**Adjustable top-hat rail for busbar adapter modules**

**Who needs it and why**
- Panel builders hang motor starters on our 45 mm busbar adapter modules. Devices differ in height, so they need a short 35 mm top-hat rail that can be set where the device needs it, or added as a second rail.
- Volume: 100,000 a year. A cheap product.

**What it fits**
- Module: two edge strips, 36.6 mm over their outer edges, 4.5 mm thick, open at both ends. Their backs can be reached over the outer 2.3 mm, 3 mm deep.
- Strip holes: two rows 30.6 mm apart, one hole every 15 mm, for the module's two 3 x 6 thread-forming screws (pan heads 5.3 x 2).
- Devices: IEC 60715 TH35. 35 ±0.3 mm over the lips, lips 1 ±0.1 mm thick, trough at most 27 mm over its walls, 7.5 mm clear behind the lip faces. Hooks reach 3.5 mm in and bear over at least 30 mm.
- Our coupling clip, which ties neighbours together: neck 3.3 mm, head 6.5 x 1.3 mm, 6 mm long.

**Targets**
- No wider than 45 mm, as modules stand side by side.
- At most 50 mm along the strips, and 11 mm in front of them.
- At most 12 g.
- Height set in steps of 10 mm or less.
- Before the screws go in, it cannot lift off the strips or tilt more than 0.5° either way.

**Loads**
- A 1 kg starter at 5 g: 50 N downward, 50 mm in front of the lips.
- A hand tugging the device: 150 N straight out on either lip.
- Vibration must not make the device creep along the rail.

**Environment and safety**
- Indoor cabinets, beside 690 V busbars with 6 kV surge. It must not shorten the module's insulation distances.
- Flame rating UL 94 V-0.

**Design reasoning**

**Two directions at right angles**

The device hooks over lips that run across the module, and the module's strips run up it. So I have a top-hat section in one direction and a guide in the other, crossing with 11 mm of depth in front of the strips and 45 mm of width.

The obvious start is a cut length of steel rail on a plastic carriage. A 45 mm piece of 1 mm steel rail has a section of about 48 mm², so it weighs 48 x 45 x 0.00785 = 17 g. That breaks the 12 g limit before there is a carriage, and it puts metal near 690 V bars. Aluminium could pass on mass but not on insulation. An extruded plastic profile can form the lips or the guide, but not both, because they run at right angles. One moulded piece does both, and 100,000 a year spreads the cost of the tool.

I choose black flame-retardant polyamide 6 with 30% glass. Conditioned, it has a strength of about 110 MPa. I allow 0.6 of that, 66 MPa, and only 40 MPa across a weld line.

**Holding on before the screws**

A flat plate held only by screws would be simplest, but it falls off while the fitter is setting the height. Instead, each side gets a runner: an arm plate in front of the strip, a beam beside it and a guide lip hooked behind it. The channel is 36.9 mm wide for strips of 36.6, and 4.7 mm deep for strips of 4.5.

That play sets the length. If the runners stop level with the lips, 35 mm long with a 2 mm lead-in at each end, the guiding length is 31 mm and the tilt is 0.3/31 rad, or 0.55°. That is too much. I extend the runners upward as two arms, to 44.9 mm overall. The guiding length becomes 41 mm and the tilt 0.42°; rocking out of the plane is 0.2/41 rad, or 0.28°. The arms also carry the guide lips 10 mm past the point where the upper device lip is pulled. With the screws slack, the two guide lips therefore share a 150 N tug there at about 75 N each, without levering on their ends. A tug on the lower device lip falls level with the end of the guiding length and is the harder case.

Only narrow lands, 1.2 mm wide on the walls and lips, and the flat seats stay parallel. The faces beside the lands fall back 0.2 mm and open at 0.6° both ways from a waist 1 mm above the middle.

With strip holes every 15 mm, a single pair of screw holes would give 15 mm steps. I put in a second pair 7.5 mm below the first, so the steps become 7.5 mm. The fitter uses whichever pair lines up.

**The lips**

The standard fixes 35 mm over the lips and a thickness of 1 mm. The trough width is mine, up to 27 mm. At 27, only 0.5 mm remains behind a hook that reaches in 3.5 mm, so the lip must stay 1 mm thick right up to a nearly sharp corner. A tug of 150 N, 2 mm in from the edge and spread over 30 mm, gives 150 x 2 / (30 x 1²/6) = 60 MPa there before any notch effect.

I bring the walls in to 24.6 mm outside. Now the lip can thicken behind the hook from 1.04 to 1.8 mm, with a 1 mm radius into the wall. The worst lip section is where the thickening starts: 150 x 1.5 / (30 x 1.04²/6) = 42 MPa. In the wall, 1.74 mm thick, bending gives 150 x 4.1 / (30 x 1.74²/6) = 41 MPa, plus 3 MPa of direct pull.

The hanging starter is no worse. Its moment pulls the upper lip with 50 x 50/33 = 76 N. At the wall's root, which lies deepest where the web is pocketed, this adds to the weight: (50 x 7 + 76 x 4.1) / (30 x 1.8²/6) = 41 MPa, plus about 1 MPa of direct pull. Unfilled polyamide, with roughly 27 MPa allowable when conditioned, would fail both cases.

Against creep, both lip edges carry teeth at 1 mm pitch, 0.5 mm deep above and 0.25 mm below, which the device's spring pulls into its foot. Two sharp, tapered ribs on the upper lip's face take up a little play in feet with a tight hook slot. They stand at most 0.045 mm proud, because ribs rising to 0.2 mm would bring the lip to 1.18 mm within the hook's grip, against the 1.1 mm allowed.

**Screw seats and side notches**

The arms are 2 mm thick and start 7.5 mm behind the lip faces, which puts the lip faces 9.5 mm in front of the strips. At the screws the web is 3.5 mm thick. A counterbore 6.3 mm across and 2 mm deep sinks the head flush, and leaves a 1.5 mm floor and 4.5 mm of screw in the strip. The worst tug is on the upper lip with the lower holes in use. If the guide lips took nothing, each screw would hold 150 x 31/12.8/2 = 182 N. Punching shear in the floor is 182/(π x 5.3 x 1.5) = 7 MPa.

Each beam has a T-slot for the coupling clip, open to the back. The mouth narrows from 3.7 to 3.5 mm with draft and still clears the 3.3 mm neck. The slot stops short of the guide wall, which runs on across it as a sill and keeps guiding the strip. Behind the sill, the slot opens into the channel and the guide lip bridges it.

**What the mould asks**

The two halves open square to the web. The moving half forms the trough, counterbores and pockets; the fixed half forms the T-slots and the web's back. The backs of the lips and the guide grooves are undercuts in that direction, and glass-filled polyamide is too stiff to strip off them. Slides from top and bottom form them, and the toothed edges too, and meet at the waist, between the rows of screw holes.

The beams are 4 mm thick where their neighbours are about 2, so they would sink and cool slowly. Two side slides core four blind windows, 2.2 mm deep, into each beam. This leaves an inner wall of 1.4 to 1.9 mm to carry the guide lip. L-shaped pockets thin the web round the counterbores to 1.5 mm, and its back is cored to 2.2 mm between the runners, or 1.7 mm behind the round recess in its front.

The sprue enters a small pad on the back of the web. The pad stands 0.4 mm below the seats, so a drilled-off stub stays short of their plane.

**Order of assembly**

The body is moulded, degated, conditioned in moist air and gauged. There is nothing to assemble. The fitter offers either end to the strips, where flared mouths steer them in, slides the rail to height, drives one screw on each side and clips the device on. The screws belong to the module, so I buy no parts.

**Check against the brief**

- Width: 45.0 mm. Met at nominal with no margin, so the mould must put all its tolerance below 45.
- Along the strips: 44.9 mm of 50, met. In front of them: 9.5 mm of 11 over the ribs, met.
- Mass: about 9 g of 12 by estimate, met; to be weighed.
- Height steps: 7.5 mm against 10, met.
- Loose on the strips: it cannot lift off, and tilts 0.42° against 0.5°. Met at nominal only: 0.5° over 41 mm allows 0.36 mm of play, so strips and channel together may add just 0.06 mm. I want modules measured, and the channel's size and tolerance set from them, before tooling.
- TH35: 35 mm over the tooth tips, 24.6 mm over the trough and 7.5 mm behind the lip faces are met. Two 6.6 mm gaps between the upper teeth lie 0.5 mm lower, so a hook must bear on the teeth. Lip thickness is met at nominal: at the two ribs, 3.5 mm in from the edge, lip and rib make 1.06 + 0.03 = 1.09 mm against the 1.1 mm allowed, which leaves the mould only 0.01 mm there. Moulding can't hold that, and leaving out the ribs would free only 0.03 mm more, so the lip must be thinned there before tooling.
- 50 N hanging: about 42 MPa in the wall, against 66 allowed, but not yet shown to be met. The notch effect of the 0.5 mm root radius, repeated shocks and cabinet heat must be worked out first.
- 150 N tug: 42 to 44 MPa in lip and wall. Local stress at the end of a guide land is estimated at 52 MPa. To be tested on both lips, with both pairs of holes and with the screws slack.
- Creep under vibration: to be tested, with the ribs this low.
- Coupling clip: fits by size, as the head has at least 6.9 x 1.4 mm of room, 6.3 mm long; to be tried.
- Insulation: the rail adds no metal, and the screw tips end level with the strips' backs. Distances to the bars are to be checked on the module.
- V-0: the grade is rated; its certificate must cover walls under 1 mm.
- Cost: not costed; tool and piece prices are needed before release. Four slides make the mould dear, but each rail is one shot.

Some weak spots remain. The trough is only 21 mm wide inside, against 25 in a steel rail, so a device with a wide part that dips into it will not fit. The buyer must say which devices are meant, and if one needs more room, the trough must be widened. The seats and lands have no draft and need polishing along the slides. Weld lines form outboard of the upper screw holes; the stress across them has still to be calculated and held to 40 MPa. Abuse beyond the brief, such as 100 N hung 70 mm out, is estimated to exceed the allowance where the upper pockets meet the flange root.

design.py (build123d, millimetres) builds the pieces and their assembly, and ends with product, the parts list, where each made piece names the folder of its shop programs. Its other words: order: each copy with the way it comes from, and how far; stands: false if it is held, hung or bolted down; mounted: what a wall, door or bench holds; part_of: the larger machine; carries: the load of its use; yearly: how many are made in a year; spec: the ratings, loads, sizes and flows of such a product; tools: tool points with their payload.

FILE: design.py
"""Moulded 35 mm top-hat rail, 45 mm wide, that slides on a busbar adapter module and is screwed to it.

The origin is the middle of the web's front: x along the rail, y toward the module, z toward the arms.
"""
from math import radians, tan

from build123d import *


WIDTH = 45
HALF = WIDTH / 2
DRAFT = 1
SLOPE = tan(radians(DRAFT))
SLIDE_SLOPE = tan(radians(0.6))  # lengthwise draft of the runners

# Top hat to IEC 60715 TH35: 35 over the lips, lips 1 thick, 7.5 from their face to the arms, trough within 27
SPAN, LIP, LIP_LAND, LIP_ROOT = 35, 1, 2, 1.8
HOOK_REACH = 3.5  # a device's hooks reach this far behind the lips, which thicken only beyond it
EDGE, LIP_LEAN = SPAN / 2, LIP_LAND * SLOPE
FACE_Y, WALL_IN, WALL_OUT = -6, 10.5, 12.3
BEND_R, GULLET_R, ROOT_R, CORNER_R, TIP_R = 1.2, 1, 0.5, 1, 0.35
END_Y = -1  # the flange ends lean in from here

# Teeth and ribs that keep a device from creeping along the rail
PITCH, TOOTH_TIP, UPPER_TOOTH, LOWER_TOOTH = 1, 0.2, 0.5, 0.25
MIDDLE_NOTCHES, END_NOTCHES, END_NOTCHES_X, LOWER_NOTCHES = 23, 2, 20, 42
UPPER_FLANK, LOWER_FLANK = 60, 45
GAP_X, GAP_W = 15.3, 6.6
RIB_X, RIB_SECTIONS = 17, [(12, 0.4, 0.08), (16.3, 0.25, 0.05)]  # z, width, height; sharp, and low to keep the lip within 1.1

# Runners: a side beam, an arm plate and a guide lip each
ARM_X, ARM_Y = 10.6, 1.5
STEP_Z, STEP = 18.4, 0.1
BACK_Y = 10.3
NOSE_START, NOSE_CROWN, NOSE_END = 25.9, (6.5, 27.4), 26.5
TOP = NOSE_CROWN[1] + 0.1  # just clear of the noses
WINDOW_Y, WINDOW_W, WINDOW_H, WINDOW_Z = 6, 5.6, 6, (-12.1, 5.2, 13.8, 21.2)
WINDOW_DEPTH = 2.2  # blind, so that a wall carries the guide lip

# Guide channel: a flat seat, and a parallel land on each wall and lip; only the faces beside the lands have draft
STRIP_SPAN, STRIP = 36.6, 4.5  # the module's edge strips: over their edges, and thick
SIDE_PLAY, LIFT_PLAY = 0.15, 0.2
SEAT_Y, GUIDE_X, GUIDE_POINT = 3.5, 16.2, 2.8  # the guide lips hook behind the strips
BEAM_X, GUIDE_Y = STRIP_SPAN / 2 + SIDE_PLAY, SEAT_Y + STRIP + LIFT_PLAY
LAND, RELIEF, GROOVE_R = 1.2, 0.2, 0.3
WAIST_Z = 1  # the draft opens both ways from here
LEAD_X, LEAD_Y, LEAD_LENGTH = 0.8, 1, 2  # each mouth flares on seat, wall and lip

SLOT_Z, SLOT_H, SLOT_Y, MOUTH_H = -3.5, 7.2, 2.2, 3.8
CHEEK, CHEEK_Y = 0.9, 8.5
SLOT_X, SILL_Y = 19.9, 7  # the beam's wall runs on across the slot as a sill, and guides the strip
PORT_X, PORT_R = 18, 0.8
SHUT_OFF = 3  # draft where steel meets steel

# Web
HOLE_X, HOLE_Z, HOLE_STEP = 15.3, 4.8, 7.5
# for 3 x 6 thread-forming screws with pan heads 5.3 x 2, which lie flush and end within the strips
HOLE_D, BORE_D, BORE_DEPTH, BORE_R = 3.3, 6.3, 2, 0.15
RECESS_D, RECESS_DEPTH, RECESS_TAPER = 18, 0.5, 35
POCKET_IN, POCKET_OUT, POCKET_DEPTH, POCKET_R = 12.2, 21.1, 2, 2.2
UPPER_POCKET_X, UPPER_POCKET_Z, UPPER_LEG_Z = 19.2, 1.1, 8.6
LOWER_POCKET_X, LOWER_POCKET_Z, LOWER_LEG_Z = 17.2, -6.6, -9
WEB = 2.2  # cored from the back between the runners
GATE_Z, PAD_D, PAD, PAD_TAPER, DIMPLE_D = 7, 5, 0.9, 30, 3  # the sprue is drilled off a pad below the seats


def front(y):
    """The plane at depth y: sketches read (x, z), and a positive extrusion runs toward the device."""
    return Plane.XZ.offset(-y)


def back(y):
    """The same plane from behind: sketches read (-x, z), and a positive extrusion runs toward the module."""
    return Plane(origin=(0, y, 0), x_dir=(-1, 0, 0), z_dir=(0, 1, 0))


def arm_taper(z):
    """How far a runner's front and inner edge fall back at height z, outside the trough."""
    return (abs(z) - WALL_OUT) * SLIDE_SLOPE


def channel():
    """The room in which the module's right-hand strip slides."""
    with BuildPart() as part:
        for z in (-EDGE, WAIST_Z, TOP):
            ease = RELIEF + abs(z - WAIST_Z) * SLIDE_SLOPE
            corner = (BEAM_X + ease, GUIDE_Y)
            with BuildSketch(Plane.XY.offset(z)) as section:
                Polygon((0, SEAT_Y), (BEAM_X, SEAT_Y), (BEAM_X, SEAT_Y + LAND), (BEAM_X + ease, SEAT_Y + LAND + ease),
                        corner, (BEAM_X - LAND, GUIDE_Y), (BEAM_X - LAND - ease, GUIDE_Y + ease),
                        (GUIDE_X + ease, GUIDE_Y + ease), (GUIDE_X + ease, BACK_Y), (0, BACK_Y), align=None)
                fillet(section.vertices().sort_by_distance(corner)[0], GROOVE_R)
        loft(ruled=True)
        for end, throat in ((-EDGE, LEAD_LENGTH - EDGE), (TOP, TOP - LEAD_LENGTH)):
            # flared mouth
            for z, wider, deeper in ((throat, 0, 0), (end, LEAD_X, LEAD_Y)):
                with BuildSketch(Plane.XY.offset(z)), Locations((0, (SEAT_Y + GUIDE_Y) / 2)):
                    RectangleRounded(2 * (BEAM_X + wider), GUIDE_Y - SEAT_Y + 2 * deeper, GROOVE_R)
            loft(ruled=True)
            # pointed end of the guide lip
            with BuildSketch(front(BACK_Y)), Locations((GUIDE_X, end)):
                RegularPolygon(GUIDE_POINT, 4)
            extrude(amount=BACK_Y - GUIDE_Y)
    return part.part


def runner():
    """The right-hand runner."""
    with BuildPart() as part:
        # side outline: stepped front and round nose
        with BuildSketch(Plane.YZ):
            with BuildLine():
                side = Polyline((BACK_Y, NOSE_END), (BACK_Y, -EDGE),
                                *[(ARM_Y + arm_taper(z), z) for z in (-EDGE, -WALL_OUT, WALL_OUT, STEP_Z)],
                                *[(ARM_Y + arm_taper(z) + STEP, z) for z in (STEP_Z, NOSE_START)])
                ThreePointArc(side @ 1, NOSE_CROWN, side @ 0)
            make_face()
        extrude(amount=HALF, dir=(1, 0, 0))
        # front outline: tapered inner edge and round foot
        with BuildSketch(front(BACK_Y)) as outline:
            inner = [(ARM_X + arm_taper(z), z) for z in (TOP, WALL_OUT, -WALL_OUT, -EDGE)]
            Polygon((HALF, -EDGE), (HALF, TOP), *inner, align=None)
            fillet(outline.vertices().sort_by_distance((HALF, -EDGE))[0], CORNER_R)
        extrude(amount=BACK_Y, mode=Mode.INTERSECT)
        add(channel(), mode=Mode.SUBTRACT)
    return part.part


def top_hat():
    """The web and its two toothed flanges."""
    with BuildPart() as part:
        bend = (FACE_Y, WALL_IN - (FACE_Y + ROOT_R) * SLOPE)
        root = (0, WALL_IN - ROOT_R * SLOPE)
        gullet, neck = (FACE_Y + LIP_ROOT, WALL_OUT), (FACE_Y + LIP + HOOK_REACH * SLIDE_SLOPE, EDGE - HOOK_REACH)
        tip_back, tip_front = (FACE_Y + LIP, EDGE), (FACE_Y + LIP_LEAN, EDGE)
        with BuildSketch(Plane.YZ) as section:
            Polygon((0, 0), (SEAT_Y, 0), (SEAT_Y, WALL_OUT), gullet, neck,
                    tip_back, tip_front, (FACE_Y, EDGE - LIP_LAND), bend, root, align=None)
            for corner, radius in ((bend, BEND_R), (root, ROOT_R), (gullet, GULLET_R), (neck, GULLET_R),
                                   (tip_back, TIP_R), (tip_front, TIP_R)):
                fillet(section.vertices().sort_by_distance(corner)[0], radius)
            mirror(about=Plane.XZ)
        extrude(amount=HALF, both=True)
        # drafted ends and round lip corners
        with BuildSketch():
            end = [(HALF - (END_Y - FACE_Y) * SLOPE, FACE_Y), (HALF, END_Y), (HALF, SEAT_Y)]
            Polygon(*end, *[(-x, y) for x, y in reversed(end)], align=None)
        extrude(amount=EDGE, both=True, mode=Mode.INTERSECT)
        with BuildSketch(front(SEAT_Y)):
            RectangleRounded(WIDTH, SPAN, CORNER_R)
        extrude(amount=SEAT_Y - FACE_Y, mode=Mode.INTERSECT)
        # teeth
        with BuildSketch(front(END_Y)):
            on_edge = (Align.CENTER, Align.MIN)
            for x, count in ((-END_NOTCHES_X, END_NOTCHES), (0, MIDDLE_NOTCHES), (END_NOTCHES_X, END_NOTCHES)):
                with Locations((x, EDGE)), GridLocations(PITCH, 0, count, 1):
                    Trapezoid(PITCH - TOOTH_TIP, UPPER_TOOTH, UPPER_FLANK, rotation=180, align=on_edge)
            with Locations((-GAP_X, EDGE), (GAP_X, EDGE)):
                Trapezoid(GAP_W, UPPER_TOOTH, UPPER_FLANK, rotation=180, align=on_edge)
            with Locations((0, -EDGE)), GridLocations(PITCH, 0, LOWER_NOTCHES, 1):
                Trapezoid(PITCH - TOOTH_TIP, LOWER_TOOTH, LOWER_FLANK, align=on_edge)
        extrude(amount=-FACE_Y, mode=Mode.SUBTRACT)
        # tapered ribs
        for x in (-RIB_X, RIB_X):
            for z, width, height in RIB_SECTIONS:
                with BuildSketch(Plane(origin=(x, FACE_Y + LIP_LEAN, z))):
                    Polygon((-width / 2, 0), (0, -height), (width / 2, 0), align=None)
            loft(ruled=True)
    return part.part


def front_cores():
    """The two L-shaped pockets and two counterbores on the left of the web."""
    with BuildPart() as part:
        with BuildSketch(back(-ROOT_R)) as pockets:
            upper, lower = (UPPER_POCKET_X, UPPER_LEG_Z), (LOWER_POCKET_X, LOWER_LEG_Z)
            Polygon((POCKET_OUT, WALL_IN), (POCKET_IN, WALL_IN), (POCKET_IN, UPPER_LEG_Z), upper,
                    (UPPER_POCKET_X, UPPER_POCKET_Z), (POCKET_OUT, UPPER_POCKET_Z), align=None)
            Polygon((POCKET_IN, -WALL_IN), (POCKET_OUT, -WALL_IN), (POCKET_OUT, LOWER_LEG_Z), lower,
                    (LOWER_POCKET_X, LOWER_POCKET_Z), (POCKET_IN, LOWER_POCKET_Z), align=None)
            fillet([pockets.vertices().sort_by_distance(corner)[0] for corner in (upper, lower)], POCKET_R)
        extrude(amount=ROOT_R + POCKET_DEPTH, taper=DRAFT)
        floors = part.edges().group_by(Axis.Y)[-1].sort_by(Axis.Z)
        fillet([floors[0], floors[-1]], ROOT_R)
        with BuildSketch(back(0)):
            with Locations((HOLE_X, HOLE_Z), (HOLE_X, HOLE_Z - HOLE_STEP)):
                Circle(BORE_D / 2)
        extrude(amount=BORE_DEPTH, taper=DRAFT)
        fillet(part.edges(Select.LAST).group_by(Axis.Y)[-1], BORE_R)
    return part.part


def t_slot():
    """The right-hand T-slot: the port behind its sill, its room, its mouth, and the relief behind its cheeks."""
    inside, outside = HALF - CHEEK, HALF + CHEEK
    with BuildPart() as part:
        with BuildSketch(front(BACK_Y)), Locations(((PORT_X + inside) / 2, SLOT_Z)):
            RectangleRounded(inside - PORT_X, SLOT_H, PORT_R)
        extrude(amount=BACK_Y - SILL_Y, taper=SHUT_OFF)
        fillet(part.edges().group_by(Axis.Y)[0], ROOT_R)
        for x, height, floor in ((inside, SLOT_H, SLOT_Y), (outside, MOUTH_H, SLOT_Y), (outside, SLOT_H, CHEEK_Y)):
            with BuildSketch(front(BACK_Y)), Locations(((SLOT_X + x) / 2, SLOT_Z)):
                Rectangle(x - SLOT_X, height)
            extrude(amount=BACK_Y - floor, taper=DRAFT)
    return part.part


def windows():
    """The four blind windows of the right-hand beam."""
    with BuildPart() as part:
        with BuildSketch(Plane.ZY.offset(-HALF)), Locations([(z, WINDOW_Y) for z in WINDOW_Z]):
            Rectangle(WINDOW_H, WINDOW_W)
        extrude(amount=WINDOW_DEPTH, taper=DRAFT)
    return part.part


def make_rail():
    with BuildPart() as rail:
        add(runner())
        mirror(about=Plane.YZ)
        add(top_hat())
        # flange roots on the arms, then pockets, counterbores, T-slots and windows
        roots = rail.edges().filter_by(Axis.X).filter_by_position(Axis.Y, ARM_Y - 0.01, ARM_Y + 0.01)
        fillet(roots, ROOT_R)
        for hollow in (front_cores(), t_slot(), windows()):
            add([hollow, hollow.mirror(Plane.YZ)], mode=Mode.SUBTRACT)
        # screw holes
        with BuildSketch(back(0)):
            with Locations((0, HOLE_Z - HOLE_STEP / 2)), GridLocations(2 * HOLE_X, HOLE_STEP, 2, 2):
                Circle(HOLE_D / 2)
        extrude(amount=SEAT_Y, mode=Mode.SUBTRACT)
        # round recess
        with BuildSketch(back(0)):
            Circle(RECESS_D / 2)
        extrude(amount=RECESS_DEPTH, taper=RECESS_TAPER, mode=Mode.SUBTRACT)
        # coring of the web's back
        with BuildSketch(front(SEAT_Y)):
            RectangleRounded(2 * ARM_X, 2 * WALL_IN, CORNER_R)
        extrude(amount=SEAT_Y - WEB, taper=DRAFT, mode=Mode.SUBTRACT)
        fillet(rail.edges(Select.LAST).group_by(Axis.Y)[0], ROOT_R)
        # gate pad and its dimple
        with BuildSketch(back(WEB)), Locations((0, GATE_Z)):
            Circle(PAD_D / 2)
        extrude(amount=PAD, taper=PAD_TAPER)
        with Locations(front(WEB + PAD)), Locations((0, GATE_Z)):
            Cone(DIMPLE_D / 2, 0, PAD, align=(Align.CENTER, Align.CENTER, Align.MIN), mode=Mode.SUBTRACT)
    return rail.part


if __name__ == "__main__":
    assembly = Compound(children=[
        Location((0, 0, EDGE)) * make_rail(),  # Rail-1
    ])

product = {
    "name": "Top-hat rail, 45 mm wide, for a busbar adapter module",
    "yearly": 100000,
    "pieces": {"Rail": {"folder": "rail", "material": "PA6-GF30 V0", "finish": "black plastic"}},
    "order": [{"put": ["Rail-1"]}],
    "part_of": "busbar adapter module",
    "stands": False,  # screwed down in use
    "mounted": ["Rail-1"],
    "carries": [{"on": ["Rail-1"], "newtons": 50}],
    "spec": {
        "size": [WIDTH, BACK_Y - FACE_Y - LIP_LEAN + RIB_SECTIONS[0][2], EDGE + NOSE_CROWN[1]],
        "grams": 9,
        "mates": [["Rail-1", "DIN rail", [0, FACE_Y, EDGE], [0, -1, 0]],
                  ["Rail-1", "adapter edge strips", [0, SEAT_Y, EDGE], [0, 1, 0]]],
        "loads": [{"on": "Rail-1", "newtons": 150, "way": [0, -1, 0], "at": [0, FACE_Y + LIP, SPAN - LIP_LAND]}],  # a hand tugs the device
        "swap": {"pull": [0, 0, -1], "grip": "Rail-1", "live": False, "tools": True},
        "volts": 690, "bil_kv": 6, "amps": 0, "watts_lost": 0,
    },
}
